**Background**

A service company clears silt from road culverts and intake channels, and builds its own field equipment. Divers and long-reach excavators do the work today, at high cost and some danger. The company wants a tracked underwater dredging robot that digs settled silt, pumps it to the bank and is steered by video. It will build 20 a year.

**Goals**

- Deliver 70 m³/h of silty water against 15 m of head, including hose friction. Pass stones of 25 mm and keep out those that would jam the pump.
- Dig from 0.1 m below track level to 0.35 m above it, and lift 60 kg of silt.
- Start pumping in 0.35 m of water, without priming.
- Travel at 10 m/min, and climb and hold on a 25° ramp.
- Keep every track on the floor where its slope changes by 10° within half a metre.
- Run eight-hour shifts in water of up to 25 °C.

**Constraints**

- It must pass an opening 1.25 m wide and 1.05 m high with its digging head at any height, and be no longer than 3.1 m without its delivery hose.
- A truck's loader crane lifts it from one point: 900 kg at most.
- Supply from the bank is 380 V, three-phase, 32 A. Drive power is 15 kW.
- Protection is IP68 at 5 m depth.
- All motion must stop if the control signal is lost.
- The company's delivery hose has a bore of 90 mm.
- Sand gets everywhere. Wearing parts must be replaceable on site with hand tools.
- Parts and labour should stay under 45,000 euros a robot.

**Design reasoning**

**What the culvert does to the machine**

I budget 680 kg. A first sum of the pieces comes nearer 784 kg, so I use that for lifting and climbing. On a 25° ramp, 784 × 9.81 × sin 25° = 3.3 kN pulls it back. The hardest push on the blade is what the tracks can give before they slip: at a grip of 0.7, 784 × 9.81 × 0.7 = 5.4 kN.

**One motor, or six**

Four tracks, a lift, a digging tool and a slurry pump all need power. A submersible electric motor for each rotating drive means six housings, six shaft seals and six sets of power cores. One 15 kW oil-filled motor with a double gear pump needs one set of cores, and small hydraulic motors stand being stalled. Hydraulics waste more power, but the cost aim decides for them.

**Pump in the water, under the deck**

A pump on the bank can draw water up some 7 m at best, too little for a 15 m duty. On the robot's deck, 338 mm above the floor, its impeller would be dry in 0.35 m of water. So it hangs upright below, with its vanes between 242 and 286 mm above the floor, and floods by itself.

**Four short tracks that rock**

Over a 10° crest, a rigid track 1.6 m long stands on its middle with each end 0.8 × tan 5° = 70 mm in the air. Four short units each rock 12° either way about their sprocket's axis. They share all their pieces, which also serves the cost.

Each 400 cc orbital motor turns its sprocket directly. Rated 380 N m at the belt's 107 mm radius gives 3.6 kN a track and 14 kN in all, so the belts slip before the motors stall. At 18 r/min the robot travels at 12 m/min.

A pin in a curved slot stops the rocking. With half the robot on one idler, which lies 309 mm behind the axis when the unit is fully rocked, it takes 3.8 kN × 309/125 = 9.4 kN, on an overhang of 77 mm. In a 30 mm pin that is 270 MPa, so it is quenched and tempered 42CrMo4; mild steel would yield. Each wheel axle has two sealed bearings behind lip seals that run on hardened sleeves.

**A head that stays level**

A single swinging arm would tip the hood through the whole 50° of lift and spill the silt. Parallel arms, 660 mm between pins, keep it level without a tilt cylinder. The blade reaches from 115 mm below the floor to 437 mm above it.

Head and silt weigh about 196 kg, which asks 196 × 9.81 × 0.66 = 1.3 kN m. Two cylinders of 32 mm bore pull 6.9 kN each at 14 MPa. Their shortest lever, at full lift, is 178 mm, so they give 2.4 kN m there.

The links stand only 106 mm apart and the blade lies 448 mm below the upper pins. The 5.4 kN push therefore puts 5.4 × 448/106 = 23 kN into the two lower arms, and the weight of the full head, 218 mm ahead of the pins, adds 4 kN. At full lift the arms' slope of 33° raises this to 32 kN, or 16 kN an arm. At the frame, each pin is held on both sides, by a front post and an inner post.

**Gathering across the full width**

An auger of 300 mm diameter, with left and right flights, feeds a port in the middle of the hood. Its 200 cc motor gives 350 N m, or 2.3 kN at the flights' edge. Outside the end plate, motor and fittings would make the head 1,274 mm wide. Inside the auger tube they leave it at 1,104 mm over the fenders. The motor gives torque only; the auger has its own bronze bush at that end and a flanged bearing at the other.

Sand wears the flights at their edge, and as they are welded on, they can't be changed on site. Half-turn strips of 450 HB steel, 6 mm thick, therefore cover the edge of their pushing faces and stand 4 mm past them. The strips are laser-cut and pressed to the flights' pitch. Three M8 screws hold each, with lock nuts behind the flight.

Bars divide the port into quarters that pass 29 mm. The passages behind are wider.

**Sharing 49 N m of shaft torque**

At 2,900 r/min, 15 kW is 49 N m. The large pump section, 14.5 cc, feeds the impeller's motor; the small one, 4 cc, feeds everything else. At full rating they need (14.5 × 13.6 + 4 × 16)/2π = 42 N m, or 46 with losses.

The impeller's motor gives 38 N m at 1,900 r/min, which is 7.6 kW. Lifting 70 m³/h of silty water, at 1.2 t/m³, by 15 m takes 3.4 kW of useful power, so an efficiency of 45% is enough.

In shallow water the main motor stands dry. The returning hydraulic oil therefore passes a cooler under the deck, then a jacket round the motor. I estimate 5 kW of heat when pumping; a cooler fouled by a quarter sheds 240 W/K, so the oil runs about 20 K above the water.

**Made by saw, laser and lathe**

Twenty a year pay for no stamping dies or large moulds. The frame is mostly 60 × 60 × 3 mm S235 tube, sawn, mitred and welded in a jig. Carriers, lugs and deck are laser-cut plate; the hood and tank are folded. Pins, axles and housings are turned, mostly from stainless steel, as paint would not last on running faces.

Only the slurry pump needs patterns. The volute is sand cast in 42CrMo4 and the impeller investment cast in 420 stainless. Both are machined soft and then hardened, which ordinary machines can do; white iron would need grinding or boron nitride tools throughout. Motors, valves, belts, seals and cylinders are bought.

**Hoses that follow the arms**

The suction hose is 106 mm across and should flex no tighter than three diameters, 318 mm. Both its spigots slope 8°, the arms' direction at half lift, so it bends alike at both ends of travel. A strap on the right lower arm carries it. The auger's oil hoses cross to the head along the left lower arm.

The tether ends in a plug that takes its pull, held in the frame. Lamps and camera have plugs too, so a broken one can be changed without opening the control box. Their leads end inside it.

**Building and mending it**

Weld and paint the frame; fit wheel motors, carriers and belts; pin on the arms. Bolt the slurry pump up from below, then fit tank, motor, valves and pipe. The head and hoses go on last.

On site, a hose clamp and three bolts release the suction cover, and one more bolt the impeller. Shims between cover and casing reset the gap as vanes and wear plate thin. The wear edge is held by six screws. A strip of the auger comes off through the hood's mouth once its three screws are out. With the belt slackened, the outer wheels come off with one bolt each, and then it slides off sideways.

**Check against the brief**

- **Delivery:** designed for 80 m³/h at 17 m; to be tested.
- **Stones:** met; the port passes 29 mm.
- **Digging range:** the blade reaches 115 mm below and 437 mm above. At full depth the suction hose drags through the ground behind the head, so digging there is to be tested. With the blade 100 mm down it lies 100 − 13 = 87 mm deep. The blade leaves a cut 100 mm deep and 984 mm wide, so the hose follows 13 mm above its bottom and drags only where a cut begins. To keep it out of the ground there, a port some 90 mm higher in the hood is to be worked out.
- **Silt load:** met, with 2.4 kN m at the worst lever against 1.3.
- **Shallow start:** met on geometry, as 286 mm covers the vanes.
- **Travel:** met, 12 m/min, but only with the impeller slowed or stopped. While dredging it creeps at about 1.8 m/min.
- **Ramp:** the drive force is ample. Grip on slimy concrete is to be tested. Holding is missed: only closed valves hold the robot, and orbital motors leak inside. Each needs a spring-applied brake of 150 N m, which the model below doesn't have: at 900 kg the ramp pulls with 3.7 kN, or 3.7 × 107/4 = 99 N m a track, and the lower pair bears more than its half. Room beside the cooler and the suction hose, and the oil line and valve that release the brakes, are to be worked out.
- **Uneven floor:** met with 12° for a crest or dip square to the travel. On a twisted floor one unit can lift, as the frame is rigid. Does the buyer need that too? It would take a jointed frame.
- **Shift and heat:** to be tested.
- **Opening:** met, 1,104 mm wide and 925 mm high at full lift.
- **Length:** met, 2.79 m.
- **Mass:** about 784 kg by estimate, 15% over my budget but under 900; to be weighed, and proof-loaded on its single eye. That also shows how level it hangs. The beam under the eye is made for four times 900 kg at breaking, or 35.3 kN. Between posts 540 mm apart this bends it with 35.3 × 0.54/4 = 4.8 kN m. With the eye's hole taken off, 3 mm tube gives way at 3.5 kN m, so the beam has a 6 mm wall and bears 5.9. At its mitred ends, 122 mm inside the posts, 17.7 × 0.122 = 2.2 kN m is left, which puts some 200 MPa into the 3 mm shoulders and their welds; S235 breaks at 360. A 3 mm weld round the eye boss's 40 mm collar takes 35.3 kN/377 mm² = 94 MPa.
- **Supply and power:** not shown yet. By estimate, full rating takes 46 of the motor's 49 N m, which leaves only 6%, so torque and current are to be measured; if either is too high, the relief valves must be set lower. With both relief valves open at 16 MPa the motor would be asked for 52 N m, about 6% too much. The large section's valve is therefore set to 14.5 MPa, which brings this to (14.5 × 14.5 + 4 × 16)/2π = 44 N m, or 48 with losses.
- **IP68 at 5 m:** to be tested.
- **Loss of signal:** the valves spring to neutral once the controller cuts their current; that it does so in time is to be tested. On a ramp this need is missed until the brakes are in, as the robot can creep down on its leaking motors.
- **Delivery hose:** met, with a 90 mm hose tail.
- **Site repair:** met for wear edge, wear plate, impeller, wheels, belts and the auger's wear strips. Pressed bushes ask for a puller; whether a hand-screwed one draws them on site is still to be tried.
- **Cost:** not shown, as parts and labour have yet to be costed against the 45,000 euros. One electric motor, four like track units, plain tube and only two parts that need patterns serve it.

The suction hose is the weakest point. With the blade on the floor it clears the ground by only 13 mm, and if it sags into its strap it may bend tighter than three diameters. That needs a tank trial. Turning on firm concrete will scrub the belts, since the units stand 1,105 mm apart lengthwise and 820 mm across.

**Still to be done**

All four steps come before release.

1. Design and prove the brakes described under Ramp.
2. Ask the buyer about twisted floors, as a yes would change the frame.
3. Keep the suction hose out of the ground where a cut begins.
4. Cost the robot.

design.py (build123d, millimetres) builds the pieces and their assembly, and ends with product, the parts list, where each made piece names the folder of its shop programs. Its other words: bodies: what moves as one, the first standing still; joins: how the copies of a body hold; joints: a tree, each at 0 in the pose drawn; stops: copies that meet at the end of a range; loops: pins that close a linkage; couples: gears, screws, belts and cables; rolls: how it runs on the floor; cables: drawn only; order: each copy with the way it comes from, and how far; show: about six seconds of the product at work; along: threaded on before the wire is fixed; digs: goes into the ground; yearly: how many are made in a year; spec: the ratings, loads, sizes and flows of such a product; drives: what moves each axis; tools: tool points with their payload. Part 1 of 5:

FILE: design.py
"""Tracked underwater dredging robot: four rocking track units, an auger head on parallel arms, onboard hydraulics and a slurry pump."""

import functools
import math
from collections import defaultdict, namedtuple

from build123d import *


def sin(degrees):
    return math.sin(math.radians(degrees))


def cos(degrees):
    return math.cos(math.radians(degrees))


def tan(degrees):
    return math.tan(math.radians(degrees))


def polar(radius, degrees):
    return radius * cos(degrees), radius * sin(degrees)


def ring_of(count, circle, first=0):
    return [polar(circle / 2, first + k * 360 / count) for k in range(count)]


def swung(point, degrees):
    x, y = point
    return x * cos(degrees) - y * sin(degrees), x * sin(degrees) + y * cos(degrees)


def corners(x, y):
    return [(-x, -y), (x, -y), (x, y), (-x, y)]


Tube = namedtuple("Tube", "size wall corner length start end", defaults=((0, 0), (0, 0)))  # corner None: round; start, end: mitre and bevel
Round = namedtuple("Round", "outside bore edge grooves mouth", defaults=((), 0.5, (), 0))  # steps of (diameter, z where it ends); grooves (diameter, z, width); mouth: the chamfer at the bore's two ends
Fold = namedtuple("Fold", "points thick radius width")  # the corners of one face in x and z; the metal lies to their left
PITCH = {3: 0.5, 4: 0.7, 6: 1.0, 8: 1.25, 10: 1.5, 12: 1.75, 16: 2.0}
CLEAR = {3: 3.4, 4: 4.5, 6: 6.6, 8: 9, 10: 11, 12: 13.5, 16: 17.5}
COUNTERSINK = {6: 13.5, 8: 18, 10: 22.4}  # ISO 10642
FINE = 1.5  # pitch of glands and oil ports
PLATE = 8
GREASE_D, GREASE_STUD, BUSH_GREASE_D, LINER_GREASE_D = 6, 5.5, 3, 4  # DIN 71412 nipples, and the holes that lead their grease on
FACE_GROOVE, FACE_CORD = (4, 2.3), 3  # for an O-ring between flat faces

# ---------------------------------------------------------------- frame
FRAME_L, SIDE_H = 1400, 400
FRAME_W = 600
TUBE, WALL, CORNER = 60, 3, 5
RAIL_Z, ARCH_Z = 270, 810
RAKE_X, RAKE, SHOULDER, BRACE = 220, 42, 45, 47
BRACE_Z = 622  # where the brace's middle leaves the front post
HALF = TUBE / 2
SIDE_Y, INNER_W = FRAME_W / 2 - HALF, FRAME_W - 2 * TUBE
TOP_Z, FLOOR_Z = RAIL_Z + SIDE_H, RAIL_Z + TUBE
REAR_X, MID_X, FRONT_X = HALF, 1090, FRAME_L - HALF
CROSS_X = (280, 670, 900, FRONT_X)
REAR_CROSS_Z = 615
AXLE_X, AXLE_Z, AXLE_BOX = (555, 1660), 255, 150
HEEL_X = RAKE_X + HALF * tan(RAKE / 2)
KNEE_Z = RAIL_Z + HALF + (HEEL_X - REAR_X) * tan(RAKE)
EAVE_Z = TOP_Z - HALF * tan(SHOULDER / 2)
ARCH_Y = SIDE_Y - (ARCH_Z - HALF - EAVE_Z) / tan(SHOULDER)
INNER_POST_Y, INNER_POST_H, INNER_POST_SLOPE = 150, 248, 30
POST_CAP = (66, 56, 3)
square = functools.partial(Tube, TUBE, WALL, CORNER)
REAR_RAIL = square(AXLE_X[0] - AXLE_BOX / 2 - HEEL_X, (RAKE / 2, 0))
MAIN_RAIL = square(AXLE_X[1] - AXLE_X[0] - AXLE_BOX)
TOP_RAIL = square(MID_X - REAR_X - TUBE)
BAY_RAIL = square(FRONT_X - MID_X - TUBE)
RAKE_TUBE = square((HEEL_X - REAR_X) / cos(RAKE), ((90 - RAKE) / 2, 0), (-RAKE / 2, 0))
RIGHT_REAR_POST = square(EAVE_Z - KNEE_Z, ((90 - RAKE) / 2, 0), (0, -SHOULDER / 2))
LEFT_REAR_POST = RIGHT_REAR_POST._replace(end=(0, SHOULDER / 2))
POST = square(EAVE_Z - FLOOR_Z, (0, 0), (-SHOULDER / 2, 0))
INNER_POST = square(INNER_POST_H, (0, 0), (-INNER_POST_SLOPE, 0))
SHOULDER_TUBE = square((SIDE_Y - ARCH_Y) / cos(SHOULDER), (SHOULDER / 2, 0), (-SHOULDER / 2, 0))
ARCH_TOP = square(2 * ARCH_Y, (SHOULDER / 2, 0), (-SHOULDER / 2, 0))
LIFTING_BEAM = ARCH_TOP._replace(wall=6, corner=9)  # hot-finished tube, whose tight corners meet those of the shoulders
BRACE_TUBE = square((BRACE_Z - FLOOR_Z) / sin(BRACE), (-BRACE, 0), (90 - BRACE, 0))
CROSS_MEMBER = square(INNER_W)
AXLE_TUBE = Tube(AXLE_BOX, 6, 12, TUBE)
EYE_THREAD, EYE_HOLE = 16, 25
EYE_BOSS = Round([(EYE_HOLE - 0.2, TUBE + 4), (40, TUBE + 11)])
DECK_X, DECK_W = (220, 1335), INNER_W - 10
DECK_Z = FLOOR_Z + PLATE
DECK_TONGUE = (50, 230)  # it rests on the front cross member, between the inner posts
DECK_WINDOWS = [(412, 0, 126, 380), (572, 0, 124, 380), (785, 105, 150, 190), (826, -112, 80, 176), (962, 120, 60, 160)]  # x, y, length, width
NAMEPLATE, NAMEPLATE_AT = (238, 95, 1.5), (829, 671)
NAME_BOARD, NAME_BOARD_AT = (304, 102, 3), (823, 673)
BELLY = Fold([(110, 330), (245, 140), (965, 140), (995, 180)], 4, 8, 260)  # under the cooler and the hoses, with a ramp at each end
BELLY_DRAINS, BELLY_DRAIN = [(x, y) for x in range(305, 930, 60) for y in (-55, 55)], (80, 20)
SKID_T, SKID_H, SKID_PROUD, SKID_LEG = 5, 45, 6, 56  # a runner on each edge of it, with two legs
SKID_BOLTS, SKID_LUG = [(x, RAIL_Z - 24) for x in CROSS_X[:3:2]], (44, 42, 10)

# ---------------------------------------------------------------- track unit, about its sprocket's axis
TRACK_Y, BELT_W = 410, 180
BELT_T, TREAD_H, TREAD_LANES = 12, 14, 5
LUGS, LUG_W, LUG_H, CORD = 36, 76, 18, 5  # at the cords, CORD under the inner face, belt and sprocket have the same pitch
SPROCKET_R, SPROCKET_T, TEETH = 102, 16, 15
SPROCKET_W, SPROCKET_RECESS = 35, 124  # the teeth are wider than the web: three lugs bear the rated torque at 1.9 MPa
POCKET_R, POCKET_AT = 15, 97
IDLER_R, ROAD_R = 84, 66
SOLE = BELT_T + TREAD_H - AXLE_Z
IDLERS = [(-285, SOLE + IDLER_R), (185, SOLE + IDLER_R)]
ROAD_WHEELS = [(-122, SOLE + ROAD_R), (22, SOLE + ROAD_R)]
CARRIER_GAP, CARRIER_END_R, CARRIER_TOP_R, CARRIER_BOSS_R, INNER_T = 44, 44, 64, 39, 10  # between the wheels, the lugs run 20 clear of the plates
ROCK, STOP_R, STOP_ANGLE, STOP_D = 12, 125, 214, 30
STOP_AT = polar(STOP_R, STOP_ANGLE)
STOP_FLANGE_D, STOP_SCREWS = 64, ring_of(4, 48, 45)
TENSION_SLACK, TENSION_TRAVEL = 4, 14  # the rear idler's way in and out
JACK_L, JACK_SLOPE = 80, 25  # its head lies above the road wheel, where a spanner swings 45 degrees
JACK_FROM = (IDLERS[0][0] - (TENSION_TRAVEL - TENSION_SLACK) / 2, IDLERS[0][1])  # the jack points at the middle of the slot
TENSION_BLOCK, TENSION_AT, TENSION_BOLT = (25, 70), 79, 22
JACK_NOTCH = (94, 140, 24)  # from and to along the jack, and depth under it


def on_jack(along, above=0):
    return tuple(a + b for a, b in zip(JACK_FROM, swung((along, above), JACK_SLOPE)))


SPACERS = [(-50, -160), (105, -150)]
CARRIER_BOLTS = SPACERS + [on_jack(TENSION_AT, k * TENSION_BOLT) for k in (-1, 1)]
MOTOR_PLATE_T, MOTOR_BOLTS = 12, corners(46, 46)
SHAFT_D, SHAFT_KEY = 32, (10, 8, 50)  # DIN 6885
NOSE_D, NOSE_L = 72, 68
JOURNAL_D, LINER_D, BOSS_D = 90, 100, 110
JOURNAL_Y, BOSS_Y, HUB_Y = FRAME_W / 2 + 2, FRAME_W / 2 + 25, FRAME_W / 2 + NOSE_L + 4
BOSS_L, LINER_FLANGE = TRACK_Y - CARRIER_GAP / 2 - BOSS_Y, 2.8
THRUST_WASHER = Round([(BOSS_D, 2)], [(JOURNAL_D + 0.1, 2)], 0.1)
WASHER_Y, BOSS_GREASE_AT = BOSS_Y + BOSS_L + 0.2, 27
CLIP_Z = WASHER_Y + THRUST_WASHER.outside[0][1] - JOURNAL_Y
JOURNAL_L, JOURNAL_RING, JOURNAL_RINGS_AT = 97, (85, 3), (28, 78)  # two O-rings keep the grease in and the sand out
CLIP_GROOVE = (86.5, CLIP_Z, 3.15)  # DIN 471, 90 x 3
JOURNAL_GROOVES = [CLIP_GROOVE, (JOURNAL_D - 2, BOSS_Y + BOSS_GREASE_AT - JOURNAL_Y - 3, 6), *((JOURNAL_RING[0] + 0.4, z - 2, 4) for z in JOURNAL_RINGS_AT)]
JOURNAL = Round([(JOURNAL_D - 2.2, 10), (LINER_D, 20), (JOURNAL_D - 0.06, JOURNAL_L)], [(NOSE_D + 0.3, JOURNAL_L)], 1, JOURNAL_GROOVES)
PIVOT_BOSS = Round([(BOSS_D + 8, BOSS_L - INNER_T), (BOSS_D - 0.4, BOSS_L)], [(LINER_D, BOSS_L)])
LINER_L = LINER_FLANGE + BOSS_L
LINER = Round([(BOSS_D, LINER_FLANGE), (LINER_D + 0.1, LINER_L)], [(JOURNAL_D + 0.25, LINER_L)], 0.5, [(LINER_D - 1.6, LINER_FLANGE + BOSS_GREASE_AT - 3, 6)])  # pressing it in takes 0.1 of the play
HUB_L, HUB_PILOT, HUB_BOLTS = 60, 60, ring_of(6, 84, 30)
SPROCKET_HUB = Round([(HUB_PILOT - 0.2, TRACK_Y + SPROCKET_T / 2 - HUB_Y), (108, HUB_L)], [(SHAFT_D, HUB_L)], 1)
HUB_RELIEF_R = SPROCKET_HUB.outside[1][0] / 2 + 6  # the outer carrier stands clear of the hub's flange and its bolts
SPROCKET_WEB = ((SPROCKET_W - SPROCKET_T) / 2, (SPROCKET_W + SPROCKET_T) / 2)
SPROCKET = Round([(2 * SPROCKET_R + 4, SPROCKET_W)], [(SPROCKET_RECESS, SPROCKET_WEB[0]), (HUB_PILOT, SPROCKET_WEB[1]), (SPROCKET_RECESS, SPROCKET_W)], 1)
HUB_CAP = (48, 6)
BEARING, SEAL_W = (25, 52, 15), 7  # 6205-2RS; the room behind each lip seal is packed with grease
STATION_D, STATION_L, BEARING_GAP = 62, 80, 28
STATION_SHOULDER = (STATION_L - CARRIER_GAP) / 2 + 0.1
STATION_SEAT = (STATION_L - BEARING_GAP) / 2
WHEEL_HOUSING = Round([(STATION_D - 0.4, STATION_SHOULDER), (70, STATION_L - STATION_SHOULDER), (STATION_D - 0.4, STATION_L)], [(BEARING[1], STATION_SEAT), (46, STATION_L - STATION_SEAT), (BEARING[1], STATION_L)])
AXLE_L, AXLE_TAP, SEAT_D = 128, 23, BEARING[0] + 0.01
AXLE_SEAT = (AXLE_L - BEARING_GAP) / 2
SEAL_LAND_D, SEAL_LAND_L, AXLE_RING = 32, 13, (22.5, 1.5)  # the lip runs on a hardened sleeve, and an O-ring seals the sleeve to the axle
SEAL_SLEEVE = Round([(SEAL_LAND_D, SEAL_LAND_L)], [(BEARING[0], SEAL_LAND_L)])
SLEEVE_FROM = BEARING_GAP / 2 + BEARING[2]
AXLE_RING_AT = SLEEVE_FROM + SEAL_LAND_L / 2
AXLE_GROOVES = [(AXLE_RING[0] + 0.2, AXLE_L / 2 + k * AXLE_RING_AT - 1, 2) for k in (-1, 1)]
WHEEL_AXLE = Round([(24.96, AXLE_SEAT - 16), (SEAT_D, AXLE_SEAT), (31, AXLE_L - AXLE_SEAT), (SEAT_D, AXLE_L - AXLE_SEAT + 16), (24.96, AXLE_L)], (), 0.5, AXLE_GROOVES)
WHEEL_L, WHEEL_WEB, WHEEL_LIP = 50, 39, 6  # the lip reaches over the housing's end, as a labyrinth
IDLER, ROAD_WHEEL = (Round([(STATION_D + 12, WHEEL_LIP), (2 * r, WHEEL_L)], [(STATION_D + 2, WHEEL_LIP), (BEARING[0], WHEEL_WEB - 10), (CLEAR[12], WHEEL_WEB), (2 * r - 24, WHEEL_L)], 1) for r in (IDLER_R, ROAD_R))
SPACER = Round([(22, CARRIER_GAP)], [(CLEAR[10], CARRIER_GAP)])
STOP_PIN_L, STOP_TAP = TRACK_Y + CARRIER_GAP / 2 + PLATE - FRAME_W / 2 - 1, 16
STOP_PIN = Round([(STOP_D, STOP_PIN_L)], (), 1)

# ---------------------------------------------------------------- arms and cylinders
ARM_Y, ARM_DROOP, LIFT = 210, 3, (-14, 36)  # the cylinders' stroke ends are the stops, 7 mm short of the front wheel motors
ARM_L = 660
PIVOT_Z = (528, 422)
ARM_END, TIE_AT = 30, 570
ARM = Tube(50, 4, 6, ARM_L + 2 * ARM_END)
ARM_TIE = ARM._replace(length=2 * ARM_Y - ARM.size)
PIN_D, PIN_HOLE, BUSH_D, SLEEVE_D, SLEEVE_L = 20, 20.1, 25, 36, 58
ARM_SLEEVE = Round([(SLEEVE_D - 0.2, SLEEVE_L)], [(BUSH_D, SLEEVE_L)])
PIN_RING = (PIN_D, 3)  # an O-ring at each end of a bush
BUSH_L = SLEEVE_L - 2 * PIN_RING[1]
ARM_BUSH = Round([(BUSH_D + 0.05, BUSH_L)], [(PIN_HOLE, BUSH_L)], 0.5, [(BUSH_D - 1.2, BUSH_L / 2 - 4, 8)])
POST_SLEEVE_D, POST_SLEEVE_L = 32, TUBE + 3
POST_SLEEVE = Round([(POST_SLEEVE_D - 0.2, POST_SLEEVE_L)], [(PIN_HOLE, POST_SLEEVE_L)])
BRACKET_T = 10
KEEPER_W, KEEPER_T, PIN_FLATS = 40, 6, 16.5  # a link over the flats of two pins keeps both from turning
Pin = namedtuple("Pin", "d grip thread end flats", defaults=(0,))
FLATS_L = KEEPER_T - 0.5  # the inner nut clamps the keeper on the ends of the flats
ARM_PIN, HEAD_PIN = (Pin(PIN_D, TUBE + 2 * cheek + FLATS_L + 1, 16, 24, FLATS_L) for cheek in (POST_SLEEVE_L, BRACKET_T))  # cold-drawn bar; the outer nut seats on its shoulder
LUG_GAP, LUG_R = 22, 20
CYLINDER_PIN = Pin(16, LUG_GAP + 2 * PLATE + 1, 12, 18)
CYLINDER_BASE, BASE_LUG_Z = (1438, 740), (698, 736)
BASE_LUG_R = 18  # the barrel's end swings clear of the lugs' noses
DOUBLER = (110, 54, PLATE)  # carries the lugs' load to the shoulder's side walls
ROD_LUG = (508, 57)  # along the upper arm, and above its middle
BORE, ROD, CLOSED, BARREL, CYLINDER_EYE_W = 32, 20, 345, 42, 20
STROKE, PISTON_AT, PISTON_L = 187, 34, 26
CYLINDER_PORTS = ((38, 32), (262, 48))
SLING_AT, SLING_W, SLING_T = 300, 50, 3  # the suction hose hangs in a strap, from a post on the right lower arm
SLING_DROP, SLING_NECK = 220, 30  # from the post's axis to the hose's, and to where the strap's ends part
SLING_LEAN, SLING_SLACK = 8, 20  # it hangs square to the hose, with room for it to sink as the arms go down
SLING_POST_L, SLING_TAP = ARM_Y - ARM.size / 2 - SLING_T, 23
SLING_POST = Round([(20, SLING_POST_L)])


def on_arm(along, above=0, pivot=0):
    return FRONT_X + along * cos(ARM_DROOP) + above * sin(ARM_DROOP), PIVOT_Z[pivot] - along * sin(ARM_DROOP) + above * cos(ARM_DROOP)


# ---------------------------------------------------------------- head, about the auger's axis
AUGER_AT, AUGER_R, AUGER_PITCH, FLIGHTS, FLIGHT_T, FLIGHT_FROM = (2247, 225), 150, 150, 6, 6, 20
STRIP_W, STRIP_T, STRIP_PROUD = 30, 6, 4  # wear strips on the flights' pushing faces, which look to the middle of the hood
STRIP_SCREW_R, STRIP_SCREW_ANGLES = 135, (-65, 0, 65)  # in degrees along each half turn
STRIP_LEAD = math.degrees(math.atan(AUGER_PITCH / (2 * math.pi * STRIP_SCREW_R)))
STRIP_GRIP = (FLIGHT_T + STRIP_T) * cos(STRIP_LEAD)
HOOD_W, HOOD_R, HOOD_T = 1000, 172, 4
HOOD_FLAT, HOOD_SILL, HOOD_BROW = 72, 40, 150
HOOD = Fold([(HOOD_BROW + 32, HOOD_R - 32), (HOOD_BROW, HOOD_R), (-HOOD_FLAT, HOOD_R), (-HOOD_R, HOOD_FLAT), (-HOOD_R, -HOOD_R), (HOOD_SILL, -HOOD_R)], HOOD_T, 6, HOOD_W)
INLET_D, INLET_Z, GRILLE_BAR = 78, -104, 6  # the port's lip is 25 above the hood's floor
LIP, LIP_NOSE = (70, HOOD_W, 15), 9  # a beam that is welded to the floor's front edge and into both end plates; the wear edge is screwed under it
EDGE = (105, HOOD_W - 16, 10)
EDGE_X, EDGE_BEVEL, EDGE_NOSE, EDGE_BOLTS = HOOD_SILL, 30, 4, [(32, 180 * k - 450) for k in range(6)]
SAE_A_PILOT, SAE_A_BOLTS, SAE_A_HOLE = 82.55, [(-53.2, 0), (53.2, 0)], 11.1  # SAE J744 A, two bolts M10; orbital motors have it with holes for M12
SAE_SHAFT, SAE_SHAFT_L, SAE_KEY = 19.05, 31, (4.76, 4.76, 25)  # SAE J744 19-1
UNIT_BOLTS, UNIT_HOLE, UNIT_BORE = [(-58.5, 0), (58.5, 0)], 46, 30  # UCFL206
AUGER_D, AUGER_WALL, AUGER_NOSE_Y = 168, 4, HOOD_W / 2 - 10
AUGER_BORE, AUGER_SEAT = AUGER_D - 2 * AUGER_WALL, 161.4  # the tubes' ends are bored, so that discs and collar sit square on shoulders
AUGER_END_L, AUGER_DISC_BORE, AUGER_DISC_T = 56, 80, 10
AUGER_END = Round([(60, 22), (AUGER_DISC_BORE + 8, 28), (AUGER_DISC_BORE - 0.3, AUGER_END_L)], [(SHAFT_D, AUGER_END_L)], 1)
AUGER_MOTOR_Y, SHROUD_PLATE_T = 330, 12  # the motor lies inside the auger, in a fixed tube that is bolted to the left end plate
SHROUD_D, SHROUD_NOSE_D, SHROUD_BORE, SHROUD_L = 150, 147, 139.8, HOOD_W / 2 + 2 * PLATE - 2 - AUGER_MOTOR_Y
SHROUD_TUBE = Round([(SHROUD_NOSE_D, 96), (SHROUD_D - 0.2, SHROUD_L)], [(SHROUD_BORE, SHROUD_L)], 1)  # its root is the journal of the auger's drive end
VENT_AT = (0, 57)  # it lets water in but no sand, so that the seal bears no pressure
AUGER_BUSH_D, AUGER_BUSH_L, AUGER_SEAL = 155, 30, (170, 15)  # ISO 3547; 2.7 kN press it with 0.6 MPa, and its play allows 8 mrad of tilt
AUGER_BUSH = Round([(AUGER_BUSH_D + 0.08, AUGER_BUSH_L)], [(SHROUD_D + 0.1, AUGER_BUSH_L)])
COLLAR_D, COLLAR_L, COLLAR_SPIGOT, COLLAR_SEAT, COLLAR_GREASE_AT, COLLAR_TURN = 182, 76, 8, 17, 51, 50
COLLAR_SEAL_AT = COLLAR_L - AUGER_SEAL[1] - 1
AUGER_COLLAR = Round([(AUGER_SEAT - 0.2, COLLAR_SPIGOT), (AUGER_D, COLLAR_SEAL_AT - 4), (COLLAR_D, COLLAR_L)], [(SHROUD_D + 2, COLLAR_SEAT), (AUGER_BUSH_D, COLLAR_SEAL_AT), (AUGER_SEAL[0], COLLAR_L)])
THRUST_RING_T, THRUST_PLAY = 5, 0.5
COLLAR_Y = HOOD_W / 2 - THRUST_RING_T - THRUST_PLAY - COLLAR_L
SLIDER_T, DRIVE_COLLAR, DRIVE_FLOAT = 22, 6, 3  # through a cross-slider coupling, the motor gives torque only
OLDHAM_Y, OLDHAM_L = AUGER_MOTOR_Y - SHROUD_PLATE_T - 4, 2 * (AUGER_END_L + 1) + SLIDER_T
OLDHAM = Round([(56, 43), (95, OLDHAM_L - 43), (56, OLDHAM_L)], (), 1)
DRIVE_STUB_L = 2 * AUGER_END_L + DRIVE_COLLAR
DRIVE_STUB = Round([(SHAFT_D - 0.03, AUGER_END_L), (40, AUGER_END_L + DRIVE_COLLAR), (SHAFT_D - 0.03, DRIVE_STUB_L)], (), 1)
DRIVE_END_Y = OLDHAM_Y - OLDHAM_L - DRIVE_COLLAR - DRIVE_FLOAT
AUGER_SEAM_Y = DRIVE_END_Y - AUGER_END.outside[1][1] - AUGER_DISC_T / 2  # the two lengths of tube meet over the driven disc's rim
AUGER_TUBE_L, DRIVE_TUBE_L = AUGER_NOSE_Y + AUGER_SEAM_Y, COLLAR_Y + COLLAR_SPIGOT - AUGER_SEAM_Y
AUGER_TUBE = Round([(AUGER_D, AUGER_TUBE_L)], [(AUGER_SEAT, AUGER_END.outside[1][1] + AUGER_DISC_T), (AUGER_BORE, AUGER_TUBE_L - AUGER_DISC_T / 2), (AUGER_SEAT, AUGER_TUBE_L)])
DRIVE_TUBE = Round([(AUGER_D, DRIVE_TUBE_L)], [(AUGER_SEAT, COLLAR_SPIGOT + 1), (AUGER_BORE, DRIVE_TUBE_L - COLLAR_SPIGOT - 1), (AUGER_SEAT, DRIVE_TUBE_L)])
SHROUD_FLANGE_D, SHROUD_BOLTS = 218, ring_of(6, 194)  # the bolts' tips stand clear of the thrust ring
FENDER_X, FENDER_H, FENDER_T, FENDER_SLOPE, FENDER_Z, FENDER_NOTCH = (-130, 175), 44, 10, 30, 120, (64, 30)
UNIT_RING_Y, AUGER_SHIMS_T = HOOD_W / 2 + PLATE + 2, 3
AUGER_SHIMS = Round([(42, AUGER_SHIMS_T)], [(UNIT_BORE + 0.1, AUGER_SHIMS_T)], 0.1)  # DIN 988; as many are laid in as leave the welded auger its play in the welded hood
STUB_COLLAR = UNIT_RING_Y - AUGER_SHIMS_T - AUGER_NOSE_Y
AUGER_STUB = Round([(SHAFT_D - 0.03, AUGER_END_L), (40, AUGER_END_L + STUB_COLLAR), (UNIT_BORE - 0.02, AUGER_END_L + STUB_COLLAR + AUGER_SHIMS_T + 42)], (), 1)
SPIGOT_D, SPIGOT_RISE = 90, sum(LIFT) / 2 - ARM_DROOP  # both spigots are mitred to lie as the arms do at half lift, so that the suction hose bends alike both ways
HOSE_D, HOSE_BORE, CUFF_L, CUFF_AT = 106, SPIGOT_D - 1, 40, 12  # each cuff starts just clear of its spigot's weld
SPIGOT_L = CUFF_AT + CUFF_L
SPIGOT = Round([(SPIGOT_D, SPIGOT_L)], [(INLET_D, SPIGOT_L)], 1, [(SPIGOT_D - 3, CUFF_AT + CUFF_L / 2 - 3, 6)])  # a groove under the clamp

# ---------------------------------------------------------------- top pipe
PIPE_D, RISER_D, PIPE_WALL = 114.3, 76.1, 3.6
PIPE_Z, PAD_T = 791, 6
PIPE_Y = PIPE_Z - TOP_Z - (PIPE_D / 2 + PAD_T) / cos(SHOULDER) - FRAME_W / 2
JOINT_X, GASKET_T, SQUEEZED = -76, 2, 1.7
FLANGE_D, FLANGE_T, FLANGE_BOLTS = 185, 20, ring_of(8, 150, 22.5)
REDUCER_X, REDUCER_L, RISER_X = 1015, 100, 1245
ELBOW_R, RISER_BEND_R = 95, 63.5  # EN 10253 for 76.1: long radius (3D) and short radius (2D)
RISER_LEAN = 45  # the elbow leans in over the rail, and a bend stands the riser upright
BEND_LEG = RISER_BEND_R * tan(RISER_LEAN / 2)
RISER_Y = PIPE_Y + (ELBOW_R + BEND_LEG) * sin(RISER_LEAN)
RISER_TOP = PIPE_Z - (ELBOW_R + BEND_LEG) * cos(RISER_LEAN) - BEND_LEG
RISER = Tube(RISER_D, PIPE_WALL, None, RISER_TOP - FLOOR_Z - SQUEEZED - 4)
RISER_FLANGE, RISER_FLANGE_T, RISER_BOLTS, RISER_BORE = (140, 100), 12, corners(57, 32), RISER_D - 2 * PIPE_WALL
GUARD_AT = (1226, -250, FLOOR_Z + SQUEEZED + RISER_FLANGE_T)
GUARD = Fold([(22, 210), (0, 210), (0, 0), (48, 0)], 3, 4, 192)
PIPE_X = JOINT_X + SQUEEZED / 2 + 4
TOP_PIPE = Tube(PIPE_D, PIPE_WALL, None, REDUCER_X - PIPE_X)
NECK_PIPE = Tube(RISER_D, PIPE_WALL, None, RISER_X - ELBOW_R - REDUCER_X - REDUCER_L)
HOSE_TAIL = Round([(PIPE_D, 118), (SPIGOT_D, 260)], [(INLET_D, 260)], 1, [(98, 26, 36), *((SPIGOT_D - 3, z, 6) for z in (142, 177, 215))])  # a groove under each clamp
HOSE_CLAMPS_X, HOSE_END_X = (-226, -261, -299), -440
U_BOLT_X, U_BOLT_D = -16, 10
U_BOLT_R = (PIPE_D + U_BOLT_D) / 2
PIPE_PAD = (TUBE + 30, 156)

# ---------------------------------------------------------------- slurry pump, about the impeller, +z up
# It hangs upright under the deck: the vanes dip in from 245 mm of water on, and are covered at 290
OUTLET_X, OUTLET_Y, OUTLET_ROOM_R, OUTLET_BOSS_R = 119, 150, 38, 54  # the throat runs along +y of the volute, and opens upward
THROAT, SPIRAL_GROWTH, VOLUTE_WALL, VOLUTE_HALF = 66, 24, 11, 47
CAST_STOCK, CAST_DRAFT = 3, 2
PUMP_FOOT_T, FOOT_BOLTS = 12, [(x, y) for x in (-170, 136) for y in (-95, 95)]
PUMP_X, PUMP_Z = RISER_X - math.sqrt(OUTLET_X**2 + OUTLET_Y**2 - RISER_Y**2), FLOOR_Z - PUMP_FOOT_T - VOLUTE_HALF
VOLUTE_TURN = math.degrees(math.atan2(RISER_Y, RISER_X - PUMP_X) - math.atan2(OUTLET_Y, OUTLET_X))
EAR_R, EAR_W, EAR_HOLE = 172, 30, 14.5  # the hard casing has no threads: bolts pass through its ears, into the foot
COVER_EARS, VOLUTE_EARS = ring_of(3, 2 * EAR_R, 80), [(OUTLET_X + 60, 70), polar(EAR_R, 255)]
COVER_BORE, COVER_AT, COVER_T, COVER_LEAD, COVER_PLAY = 206, 30, 12, 1, 0.2
COVER_SHIMS = Round([(19, 3)], [(13, 3)], 0.1)  # one is taken out for each half millimetre that vanes and plate wear
O_RING_GROOVE = (COVER_BORE - 4.8, 9, 4)
WEAR_PLATE_T, WEAR_SCREWS, WEAR_TAP = VOLUTE_HALF - COVER_AT + COVER_SHIMS.outside[0][1], ring_of(3, 160, 80), 9.5
WEAR_PLATE = Round([(COVER_BORE - COVER_PLAY, WEAR_PLATE_T)], [(INLET_D, WEAR_PLATE_T)], 1, [O_RING_GROOVE])
INLET_D_OUTSIDE, INLET_WALL, INLET_BEND_R = 88.9, 5.6, 76  # EN 10253, short radius (2D); its thick heel is the pump's skid
COVER_Z = PUMP_Z - COVER_AT - WEAR_PLATE_T - COVER_T
SEAL_D, SEAL_HEAD_L, SEAL_SEAT_L, SEAL_LIP = 40, 23, 7.5, 5  # two seals back to back, with their springs in an oil chamber
SEAL_AT = COVER_AT + SEAL_LIP + SEAL_SEAT_L
CARRIER_AT, CARRIER_T, CARRIER_SPIGOT, CARRIER_PILOT = SEAL_AT + 2 * SEAL_HEAD_L, 20, 7.5, 6
PUMP_BEARING, BEARING_PITCH = (25, 62, 17), 84  # 6305-2RS; 0.9 kN across and 0.6 along give over 30 000 h
RING_MOUTH = 2.8  # the chamfer round a pilot, in which an O-ring lies
PILOT_RING_AT = RING_MOUTH * (1 - cos(45))
BACK_PILOT, BACK_T, BACK_L, BACK_BOLTS = VOLUTE_HALF + PUMP_FOOT_T - COVER_AT, 14, CARRIER_AT - COVER_AT, ring_of(6, 232)
HOUSING_D, HOUSING_L, HOUSING_FLANGE, HOUSING_WAIST = 170, 175, 14, (88, 18, 84)
BACK_PLATE = Round([(COVER_BORE - COVER_PLAY, BACK_PILOT), (258, BACK_PILOT + BACK_T), (HOUSING_D, BACK_L)], [(28, SEAL_LIP), (SEAL_D, SEAL_LIP + SEAL_SEAT_L), (SAE_A_PILOT + 0.05, BACK_L)], 1, [O_RING_GROOVE], RING_MOUTH)
OIL_PLUG_D, OIL_PLUG_PITCH, OIL_PLUG_L, OIL_PLUG_TAP, OIL_WAY_L = 10, 1, 8, 12, 52
AIR_ROOM_D, AIR_ROOM_BOSS, AIR_ROOM_H = 72, 50, 15  # filled to its plug, the oil stands over the upper seal's faces, with air above it for when it warms
CARRIER_L = CARRIER_SPIGOT + CARRIER_T + CARRIER_PILOT
SEAL_CARRIER = Round([(SAE_A_PILOT, CARRIER_SPIGOT), (HOUSING_D, CARRIER_SPIGOT + CARRIER_T), (PUMP_BEARING[1] - 0.05, CARRIER_L)], [(AIR_ROOM_D + 2, CARRIER_SPIGOT), (SEAL_D, CARRIER_SPIGOT + SEAL_SEAT_L), (28, CARRIER_SPIGOT + CARRIER_T), (53, CARRIER_L)], 1)
HOUSING_AT, HOUSING_BOLTS, HOUSING_TAP = CARRIER_AT + CARRIER_T, ring_of(4, 152, 45), 20
PUMP_BEARINGS = (HOUSING_AT + CARRIER_PILOT, HOUSING_AT + CARRIER_PILOT + BEARING_PITCH)
HOUSING_SEAT = CARRIER_PILOT + BEARING_PITCH + PUMP_BEARING[2] + 0.2
BEARING_HOUSING = Round([(HOUSING_D, HOUSING_FLANGE), (132, HOUSING_L)], [(PUMP_BEARING[1], HOUSING_SEAT), (53, HOUSING_SEAT + 6), (SAE_A_PILOT + 0.05, HOUSING_L)], 1, [HOUSING_WAIST], RING_MOUTH)
COVER_RING, HOUSING_RING, MOTOR_RING, PORT_RING = (201, 3), (62, 2), (82, 2), (86, FACE_CORD)  # O-rings: bore and cord
IMPELLER_D, VANES, VANE_T, VANE_SWEEP, VANE_FROM = 200, 4, 8, 80, 46  # 37 mm between the vanes: what passes the grille passes here
BACK_VANES, BACK_VANE_T, BACK_VANE_R = 8, 6, (30, 97)  # they fling sand off the seal, and take most of the thrust away
IMPELLER_Z, IMPELLER_HUB, IMPELLER_BORE = (-29, -4, 15, 24, 29), 44, 20  # vane edges, hub nose, shroud front and back, back vanes
SHAFT_AT, COUPLING_AT, COUPLING_L, COUPLING_GRUB = IMPELLER_Z[1] + 1, PUMP_BEARINGS[1] + PUMP_BEARING[2] + 1, 58, 14
PUMP_SHAFT = Round([(d, z - SHAFT_AT) for d, z in ((IMPELLER_BORE - 0.02, IMPELLER_Z[-1]), (24.96, PUMP_BEARINGS[0] - 1), (SEAT_D, PUMP_BEARINGS[0] + PUMP_BEARING[2]), (33, PUMP_BEARINGS[1]), (SEAT_D, COUPLING_AT), (SAE_SHAFT - 0.02, COUPLING_AT + 2 * COUPLING_GRUB))])
PUMP_KEYS = [((6, 6, 25), 16, IMPELLER_BORE), (SAE_KEY, COUPLING_AT + COUPLING_GRUB - SHAFT_AT, SAE_SHAFT)]  # size, place along the shaft, shaft diameter; the first is DIN 6885
KEY_SEAT = {SAE_KEY[0]: 2.7, 6: 3.5, 8: 4, 10: 5}
BEARING_SPAN = BEARING_PITCH - PUMP_BEARING[2]
BEARING_SPACER = Round([(PUMP_BEARING[1] - 0.2, BEARING_SPAN)], [(54, BEARING_SPAN)])
COUPLING = Round([(36, COUPLING_L)], [(SAE_SHAFT, COUPLING_L)])

# ---------------------------------------------------------------- power pack, tank and valves
MOTOR_AT, MOTOR_R, MOTOR_L, MOTOR_FLANGE = (716, -142, 502), 92, 327, 24
MOTOR_PILOT, MOTOR_PILOT_L, BELL_BOLTS, BELL_L, BELL_FLANGE = 110, 7, ring_of(8, 160), 90, 12
BELL_FLUTES, BELL_FLUTE = ring_of(8, 140, 22.5), (20, 70)  # they leave ribs between them: diameter and length
UPPER_BELL_BOLTS, LOWER_BELL_BOLTS = BELL_BOLTS[:5], BELL_BOLTS[5:]  # the lower ones also hold the foot
BELL_HOUSING = Round([(2 * MOTOR_R, BELL_FLANGE), (132, BELL_L)], [(MOTOR_PILOT + 0.05, MOTOR_PILOT_L + 1), (SAE_A_PILOT + 0.05, BELL_L)], 1, mouth=RING_MOUTH)
BELL_RING, FOOT_T = (MOTOR_PILOT, 2), 5
JACKET_AT, JACKET_LUG, JACKET_OUT = {"in": (760, 32), "out": (910, -58)}, (36, 22), MOTOR_R + 24  # the ports of the motor's cooling jacket, on its left: x, and height over its axis
BAND_X, BAND_W, BAND_T, BAND_BOLT = 846, 20, 3, MOTOR_R + 17
MOTOR_PAD, BAND_DROP = (60, 50, 6), MOTOR_R + 5  # the band seats on the cradle, and presses the motor 1 mm into the pad
CRADLE_H, CRADLE_T = MOTOR_AT[2] - BAND_DROP - DECK_Z, 4
CRADLE = Fold([(-125, 0), (-76, 0), (-76, CRADLE_H - CRADLE_T), (76, CRADLE_H - CRADLE_T), (76, 0), (125, 0)], CRADLE_T, 5, 2 * BAND_BOLT + 36)
CRADLE_BOLTS = corners(108, 70)
MOTOR_FOOT_X, MOTOR_FOOT_SOLE = MOTOR_AT[0] - BELL_FLANGE - FOOT_T, DECK_Z + CRADLE_T - MOTOR_AT[2]
MOTOR_FOOT = Fold([(0, -36), (0, MOTOR_FOOT_SOLE), (60, MOTOR_FOOT_SOLE)], FOOT_T, 6, 180)
TANK_X, TANK_SIZE, TANK_T, TANK_BASE_T = 360, (220, 440, 130), 3, 4
TANK_SHELL = Fold([(TANK_SIZE[0] / 2, 0), (TANK_SIZE[0] / 2, TANK_SIZE[2]), (-TANK_SIZE[0] / 2, TANK_SIZE[2]), (-TANK_SIZE[0] / 2, 0)], TANK_T, 4, TANK_SIZE[1])
TANK_BASE, TANK_BOLTS = (280, 456), corners(127, 208)
FILTER_AT, SUCTION_AT, DRAIN_Z = (60, 70), (MOTOR_AT[1], 84), 28  # y and z on its front wall
CHECK_VALVE_L, FILTER_HEAD, FILTER_BOWL = 40, 60, (58, 110)  # the valve keeps the tank shut while the bowl is off
TOP_PORTS = {"Compensator": (45, -52), "Oil thermostat": (-80, -52), "Fill coupling": (0, 195), "Banjo": (80, 66)}  # the banjo takes the pump motor's case drain
BAFFLE, BAFFLE_Y = (150, TANK_SIZE[2] - TANK_T), -50  # between return and suction
HATCH, HATCH_Z, HATCH_COVER, HATCH_STUDS = (150, 76), 64, (200, 120, 4), [(x, y) for x in (-88, 0, 88) for y in (-50, 50)]  # one in each end
PORT_D, PORT_HOLE = 22, 32  # M22 x 1.5
PORT_BOSS = Round([(PORT_HOLE - 0.4, TANK_T), (42, TANK_T + 12)])
SUCTION_D, SUCTION_HOSE_D, SUCTION_COLLAR = 32, 42, 6  # the oil is drawn at 1.5 m/s
SPIGOT_HOLE, SPIGOT_INSIDE, STRAINER_THREAD, STRAINER = 40, 14, 30, (64, 110)  # M30 x 1.5
TANK_SPIGOT_L = SPIGOT_INSIDE + SUCTION_COLLAR + 26
TANK_SPIGOT = Round([(SPIGOT_HOLE - 0.4, SPIGOT_INSIDE), (46, SPIGOT_INSIDE + SUCTION_COLLAR), (SUCTION_D, TANK_SPIGOT_L)], [(STRAINER_THREAD - FINE, TANK_SPIGOT_L)])
COOLER_AT, COOLER, COOLER_HEADER = (658, 0, 212), (620, 152, 108), 30  # it hangs in the water, between the rear wheel motors
COOLER_ROWS, COOLER_PITCH, COOLER_TUBE_D = 5, (32, 22), 16  # silt falls through lanes 16 wide
COOLER_HANGER, COOLER_BOLTS = (30, 80, 5), corners(COOLER[0] / 2 + 18, 25)
VALVE_PLATE, VALVE_PLATE_Z, VALVE_WINDOW = (370, 150), 555, (250, 66, -14)
VALVE_X, VALVE_Z, MANIFOLD = TUBE + PLATE, 480, (110, 370, 80)
VALVE_BOLTS = [(y, z) for y in (-160, 160) for z in (20, 60)]
SECTIONS = {"inlet": -140, "right tracks": -80, "left tracks": -22, "slurry pump": 36, "lift": 94, "auger": 152}
PORT_Z, NIPPLE_L = (22, 58), 24
MAIN_HOSE, OIL_HOSE, THIN_HOSE = 20, 15, 10  # outside; DN12 and DN8 to EN 857 and DN5 to EN 855, which bend to radii of 130, 85 and 40
BANJO_AXIS, BANJO_REACH, RELIEF_BLOCK = 15, 14 + NIPPLE_L, (76, 50, 30)
UNDER_X, TRACK_FEED_X, TRACK_RETURN_Z = 65, 95, 200  # the ports of the tracks and of the cooler are on the manifold's underside

# ---------------------------------------------------------------- control box, about the middle of its back, +z outward
BOX_AT, BOX, BOX_CORNER, RIM_W = (371, 610), (304, 244), 16, 20
BOX_BRACKET, BOX_BOLTS = (32, 156, 6), [(x, y) for x in (-142, 142) for y in (-32, 90)]
BOX_WALL_T, BOX_DEPTH, BOX_FLANGE_T, RIM_T, OPENING_R = 4, 72, 10, 6, 16
LID_GROOVE_INSET = 18.5
LID_SEAL = (BOX[0] - 2 * LID_GROOVE_INSET, BOX[1] - 2 * LID_GROOVE_INSET, OPENING_R + RIM_W - LID_GROOVE_INSET)  # along the groove's middle
OPENING = (BOX[0] - 2 * RIM_W, BOX[1] - 2 * RIM_W)
BOX_WALL = Fold([(0, -OPENING[1] / 2), (OPENING[0] / 2, -OPENING[1] / 2), (OPENING[0] / 2, OPENING[1] / 2), (0, OPENING[1] / 2)], BOX_WALL_T, OPENING_R - BOX_WALL_T, BOX_DEPTH)
LID_SCREWS = [(x, k * (BOX[1] - RIM_W) / 2) for x in (-120, -40, 40, 120) for k in (-1, 1)] + [(k * (BOX[0] - RIM_W) / 2, y) for y in (-45, 45) for k in (-1, 1)]
GLAND_Y = -66
GLANDS = {"tether": (-100, 32), "motor": (-52, 32), "valves": (-8, 20), "left lamp": (28, 20), "camera": (62, 20), "right lamp": (92, 20)}
CHASSIS, CHASSIS_AT, CHASSIS_LIFT = (244, 124, 3), (0, 30), 10
CHASSIS_SCREWS = [(-112, -50), (-112, 50), (114, -40), (114, 40)]
SUPPLY, SUPPLY_X, SUPPLY_SCREWS = (159, 97, 30), 27, [(-39, 0), (39, 0)]
STRIP_X, STRIP_SCREWS, STRIP_PITCH = -92, [(0, -26), (0, 26)], 13
BOARD, BOARD_X, BOARD_HOLES, BOARD_LIFT = (160, 120, 1.6), 27, corners(75, 55), 40
POWER_PLUG_Y, DATA_PLUG_Y, THERMOSTAT_PLUG_X, PROBE_PLUG_X = 42, 26, -39, 78
LEAK_PROBE, LEAK_PROBE_Z = (220, 3, 10), 62  # it lies along the floor of the box
EARTH_AT, EARTH_STUD_L, LEAF_T, TERMINAL_L, TERMINAL_D = (-76, -88), 16, 1, 24, 6.6
BOND_AT, FRAME_BOND_X = (-100, -25), 365  # a lead bonds the frame to the box
TETHER_D, TETHER_Y, TETHER_Z = 21, -204, 548
CLEAT_PAD, SOCKET_THREAD, PLUG_THREAD = (64, 70, PLATE), 32, 42  # the tether's socket is screwed into a pad in the frame's corner
SOCKET_COLLAR, SOCKET_NOSE, SOCKET_TAIL, PLUG_L, RESTRICTOR_L = 8, 18, 44, 70, 50
INSERT_D, INSERT_L, INSERT_KEY = 32, 16, (3, 4)
POWER_POLES = ring_of(6, 21)
CONTACTS = [(POWER_POLES[:1], 3.6, 14), (POWER_POLES[1:], 3.6, 11), (ring_of(4, 7), 1.5, 9)]  # places, diameter, length: earth, which meets first; U, V, W, L, N; video and RS-485
CLEAT_PAD_AT = (TUBE - PLATE, CLEAT_PAD[0] / 2 - INNER_W / 2, REAR_CROSS_Z - HALF - CLEAT_PAD[1] / 2)
SOCKET_HOLE = (TETHER_Y - CLEAT_PAD_AT[1], TETHER_Z - CLEAT_PAD_AT[2])
TIE_X, TIE_W, TIE_REACH = 640, 8, 18
SPRING_WASHER = Round([(11.8, 1.6)], [(6.1, 1.6)], 0.1)  # DIN 127 B, M6, pressed flat
LAMP_BAR, LAMP_BAR_X, LAMP_Y, LAMP_Z = (230, 64, 4), 1346, 80, 716

LOW = (Align.CENTER, Align.CENTER, Align.MIN)
HIGH = (Align.CENTER, Align.CENTER, Align.MAX)


# ================================================================ sketches and tools that several pieces share
def contour(steps, edge, inward=False, mouth=0):
    """Radius and height along a stepped round face, with its outside corners chamfered."""
    points, start, way = [], 0, 1 if inward else -1
    for k, (d, end) in enumerate(steps):
        first, last = (edge * ((d - steps[i][0]) * -way > 2 * edge + 0.5) if 0 <= i < len(steps) else mouth or edge for i in (k - 1, k + 1))
        points += [(d / 2 + way * first, start), (d / 2, start + first)] if first else [(d / 2, start)]
        points += [(d / 2, end - last), (d / 2 + way * last, end)] if last else [(d / 2, end)]
        start = end
    return points

def half_section(shape):
    inside = contour(shape.bore, shape.edge, True, shape.mouth) if shape.bore else [(0, 0), (0, shape.outside[-1][1])]
    with BuildSketch(Plane.XZ) as section:
        Polygon(*contour(shape.outside, shape.edge), *inside[::-1], align=None)
        for d, z, width in shape.grooves:
            with Locations((d / 2, z)):
                Rectangle(d, width, align=(Align.MIN, Align.MIN), mode=Mode.SUBTRACT)
    return section.sketch


def turned(shape):
    with BuildPart() as piece:
        revolve(half_section(shape), Axis.Z)
    return piece.part


def greased(shape, z, hole):
    """A sleeve with a grease hole through its wall toward +x."""
    with BuildPart() as piece:
        revolve(half_section(shape), Axis.Z)
        with Locations(at((0, 0, z), (1, 0, 0))):
            Cylinder(hole / 2, shape.outside[0][0], align=LOW, mode=Mode.SUBTRACT)
    return piece.part


def port_groove():
    """The room of the O-ring round a slurry port, down from z = 0."""
    with BuildPart() as groove:
        with BuildSketch():
            Circle((sum(PORT_RING) + FACE_GROOVE[0]) / 2)
            Circle((sum(PORT_RING) - FACE_GROOVE[0]) / 2, mode=Mode.SUBTRACT)
        extrude(amount=-FACE_GROOVE[1])
    return groove.part


def sawn(tube):
    """A length of tube along z, cut at both ends."""
    with BuildPart() as piece:
        with BuildSketch(Plane.XY.offset(-tube.size)):
            if tube.corner:
                RectangleRounded(tube.size, tube.size, tube.corner)
                RectangleRounded(tube.size - 2 * tube.wall, tube.size - 2 * tube.wall, tube.corner - tube.wall, mode=Mode.SUBTRACT)
            else:
                Circle(tube.size / 2)
                Circle(tube.size / 2 - tube.wall, mode=Mode.SUBTRACT)
        extrude(amount=tube.length + 2 * tube.size)
        for z, (mitre, bevel), keep in ((0, tube.start, Keep.TOP), (tube.length, tube.end, Keep.BOTTOM)):
            split(bisect_by=Plane((0, 0, z), z_dir=(-tan(mitre), -tan(bevel), 1)), keep=keep)
    return piece.part


def turns_of(points):
    ways = [math.degrees(math.atan2(b[1] - a[1], b[0] - a[0])) for a, b in zip(points, points[1:])]
    return ways, [(b - a + 180) % 360 - 180 for a, b in zip(ways, ways[1:])]


def beside(points, by):
    """The corners of a line that runs so far to the left of another."""
    ways, turns = turns_of(points)
    means = [(ways[0], 0), *((way + turn / 2, turn) for way, turn in zip(ways, turns)), (ways[-1], 0)]
    return [tuple(Vector(p) + Vector(polar(by / cos(turn / 2), way + 90)))[:2] for p, (way, turn) in zip(points, means)]


def fold_section(fold):
    """The section of a folded sheet, on the plane at its +y edge."""
    turns, back = turns_of(fold.points)[1], beside(fold.points, fold.thick)
    with BuildSketch(Plane.XZ.offset(-fold.width / 2)) as section:
        with BuildLine():
            FilletPolyline(*fold.points, radius=[fold.radius + fold.thick * (turn > 0) for turn in turns])
            FilletPolyline(*back, radius=[fold.radius + fold.thick * (turn < 0) for turn in turns])
            Line(fold.points[0], back[0])
            Line(fold.points[-1], back[-1])
        make_face()
    return section.sketch


def wrap_edges(circles):
    """A taut band round circles (x, y, radius) that are listed counter-clockwise: an arc and a straight for each."""
    normals = []
    for (x0, y0, r0), (x1, y1, r1) in zip(circles, circles[1:] + circles[:1]):
        normals.append(math.degrees(math.atan2(y1 - y0, x1 - x0) - math.acos((r0 - r1) / math.hypot(x1 - x0, y1 - y0))))
    edges = []
    for k, (x, y, r) in enumerate(circles):
        start, sweep = normals[k - 1], (normals[k] - normals[k - 1]) % 360
        points = [Vector(x, y) + Vector(polar(r, start + sweep * f)) for f in (0, 0.5, 1)]
        x1, y1, r1 = circles[(k + 1) % len(circles)]
        edges += [Edge.make_three_point_arc(*points), Edge.make_line(points[2], Vector(x1, y1) + Vector(polar(r1, normals[k])))]
    return edges


def wrapped(circles):
    return Face(Wire(wrap_edges(circles)))


def drill_depth(d, depth):
    return depth + 2.5 * PITCH[d]


def tapped(d, depth):
    """The room of a blind tapped hole, down from z = 0."""
    core, floor = (d - PITCH[d]) / 2, -drill_depth(d, depth)
    with BuildPart() as hole:
        with BuildSketch(Plane.XZ):
            Polygon((0, 0), (0, floor - core / tan(59)), (core, floor), (core, -depth), (d / 2, -depth), (d / 2, 0), align=None)
        revolve(axis=Axis.Z)
    return hole.part


def keyway_top(key, d):
    return d / 2 + key[1] - KEY_SEAT[key[0]] + 0.3


def keyway(key, d):
    """The room of a hub's keyway, toward +x."""
    with BuildPart() as way:
        Box(keyway_top(key, d), key[0], 400, align=(Align.MIN, Align.CENTER, Align.CENTER))
    return way.part


def key_seat(key, z, d):
    """Where a key lies in a shaft along z, on its +x side."""
    return Plane((d / 2 - KEY_SEAT[key[0]], 0, z), x_dir=(0, 0, 1), z_dir=(1, 0, 0)).location


def parallel_key(key):
    with BuildPart() as piece:
        with BuildSketch():
            SlotOverall(key[2], key[0])
        extrude(amount=key[1])
    return piece.part


def flat(size, radius, holes=(), d=0):
    """A plain rectangle of plate on z = 0."""
    with BuildPart() as piece:
        with BuildSketch():
            RectangleRounded(size[0], size[1], radius)
            if holes:
                with Locations(*holes):
                    Circle(d / 2, mode=Mode.SUBTRACT)
        extrude(amount=size[2])
    return piece.part


def disc(d, bore, thick, holes=(), hole=0):
    with BuildPart() as piece:
        with BuildSketch():
            Circle(d / 2)
            Circle(bore / 2, mode=Mode.SUBTRACT)
            if holes:
                with Locations(*holes):
                    Circle(hole / 2, mode=Mode.SUBTRACT)
        extrude(amount=thick)
    return piece.part


def at(origin, z_dir=(0, 0, 1), x_dir=None):
    return Plane(origin, x_dir=x_dir or ((0, 1, 0) if abs(z_dir[0]) > 0.9 else (1, 0, 0)), z_dir=z_dir).location


def upright(x, y, z, thick):
    """A plate drawn in side view, with its middle plane at y."""
    return at((x, y + thick / 2, z), (0, -1, 0))


FLIP = Rot(180, 0, 0)


# ================================================================ frame
def make_rear_rail():
    return sawn(REAR_RAIL)


def make_main_rail():
    return sawn(MAIN_RAIL)


def make_top_rail():
    return sawn(TOP_RAIL)


def make_bay_rail():
    return sawn(BAY_RAIL)


def make_rake():
    return sawn(RAKE_TUBE)


def make_right_rear_post():
    return sawn(RIGHT_REAR_POST)


def make_left_rear_post():
    return sawn(LEFT_REAR_POST)


def make_middle_post():
    return sawn(POST)


def cross_drilled(tube, heights, d):
    with BuildPart() as piece:
        add(sawn(tube))
        with BuildSketch(Plane.YZ):
            with Locations(*[(0, z) for z in heights]):
                Circle(d / 2)
        extrude(amount=tube.size, both=True, mode=Mode.SUBTRACT)
    return piece.part


POST_HOLES = [z - FLOOR_Z for z in PIVOT_Z]


def make_front_post():
    return cross_drilled(POST, POST_HOLES, POST_SLEEVE_D)


def make_inner_post():
    return cross_drilled(INNER_POST, POST_HOLES, POST_SLEEVE_D)


def make_post_sleeve():
    return turned(POST_SLEEVE)


def make_post_cap():
    return flat(POST_CAP, 3)


def make_shoulder():
    return sawn(SHOULDER_TUBE)


def make_arch_top():
    return sawn(ARCH_TOP)


def make_lifting_beam():
    return cross_drilled(LIFTING_BEAM, [ARCH_Y], EYE_HOLE)


EYE_TAP = 31


def make_eye_boss():
    with BuildPart() as boss:
        revolve(half_section(EYE_BOSS), Axis.Z)
        with Locations((0, 0, EYE_BOSS.outside[-1][1])):
            add(tapped(EYE_THREAD, EYE_TAP), mode=Mode.SUBTRACT)
    return boss.part


def make_brace():
    return sawn(BRACE_TUBE)


def make_cross_member():
    return sawn(CROSS_MEMBER)


def make_axle_box():
    return sawn(AXLE_TUBE)


def make_motor_plate():
    side, slot = AXLE_BOX / 2 - 3 - AXLE_TUBE.corner, ROCK - math.degrees(0.3 / STOP_R)
    lobe = [(*polar(STOP_R, STOP_ANGLE + k * ROCK), 32) for k in (-1, 1)]
    with BuildPart() as plate:
        with BuildSketch():
            add(wrapped([*[(x, y, AXLE_TUBE.corner) for x, y in corners(side, side)[1:]], *lobe]))
            Circle((JOURNAL.outside[0][0] + 0.4) / 2, mode=Mode.SUBTRACT)
            with BuildLine(mode=Mode.PRIVATE) as swing:
                CenterArc((0, 0), STOP_R, STOP_ANGLE - slot, 2 * slot)
            SlotArc(swing.edge(), STOP_D + 0.6, mode=Mode.SUBTRACT)  # its ends stop the rocking
            with Locations(*MOTOR_BOLTS):
                Circle(10 / 2, mode=Mode.SUBTRACT)
        extrude(amount=MOTOR_PLATE_T)
    return plate.part


def make_journal():
    return turned(JOURNAL)


TANK_HOLES = [(TANK_X + x, y) for x, y in TANK_BOLTS]
CRADLE_HOLES = [(BAND_X + x, MOTOR_AT[1] + y) for x, y in CRADLE_BOLTS]
COOLER_HOLES = [(COOLER_AT[0] + x, y) for x, y in COOLER_BOLTS]
FOOT_HOLES = [(PUMP_X + x, y) for x, y in FOOT_BOLTS]
DECK_HOLES = TANK_HOLES + CRADLE_HOLES + COOLER_HOLES


def make_deck():
    with BuildPart() as deck:
        with BuildSketch():
            with Locations((sum(DECK_X) / 2, 0)):
                RectangleRounded(DECK_X[1] - DECK_X[0], DECK_W, 10)
            with Locations((DECK_X[1], 0)):
                RectangleRounded(*DECK_TONGUE, 5)
            for x, y, length, width in DECK_WINDOWS:  # silt drains, and hoses pass
                with Locations((x, y)):
                    RectangleRounded(length, width, 20, mode=Mode.SUBTRACT)
            with Locations((PUMP_X, 0)):  # the pump comes up through here, with the ends of five bolts; the cover's rise as its shims come out
                Circle(BACK_PLATE.outside[1][0] / 2 + 7, mode=Mode.SUBTRACT)
                with Locations(*FOOT_EARS):
                    Circle(8, mode=Mode.SUBTRACT)
            with Locations((RISER_X - RISER_FLANGE[0] / 2 - 5, RISER_Y + RISER_FLANGE[1] / 2 + 10)):
                Rectangle(2 * RISER_FLANGE[0], 2 * RISER_FLANGE[1], align=(Align.MIN, Align.MAX), mode=Mode.SUBTRACT)
            for holes, d in ((DECK_HOLES, 8), (FOOT_HOLES, 10)):
                with Locations(*holes):
                    Circle(d / 2, mode=Mode.SUBTRACT)
        extrude(amount=PLATE)
    return deck.part


VALVE_HOLES = [(y, VALVE_Z + z - VALVE_PLATE_Z) for y, z in VALVE_BOLTS]


def make_valve_plate():
    with BuildPart() as plate:
        add(flat((*VALVE_PLATE, PLATE), 8, VALVE_HOLES, CLEAR[10]))
        with BuildSketch():
            with Locations((0, VALVE_WINDOW[2])):
                RectangleRounded(*VALVE_WINDOW[:2], 20)
        extrude(amount=PLATE, mode=Mode.SUBTRACT)
    return plate.part


def make_belly_plate():
    with BuildPart() as plate:
        extrude(fold_section(BELLY), BELLY.width, dir=(0, -1, 0))
        with BuildSketch():
            with Locations(*BELLY_DRAINS):
                SlotOverall(*BELLY_DRAIN, rotation=90)
        extrude(amount=RAIL_Z, mode=Mode.SUBTRACT)
    return plate.part
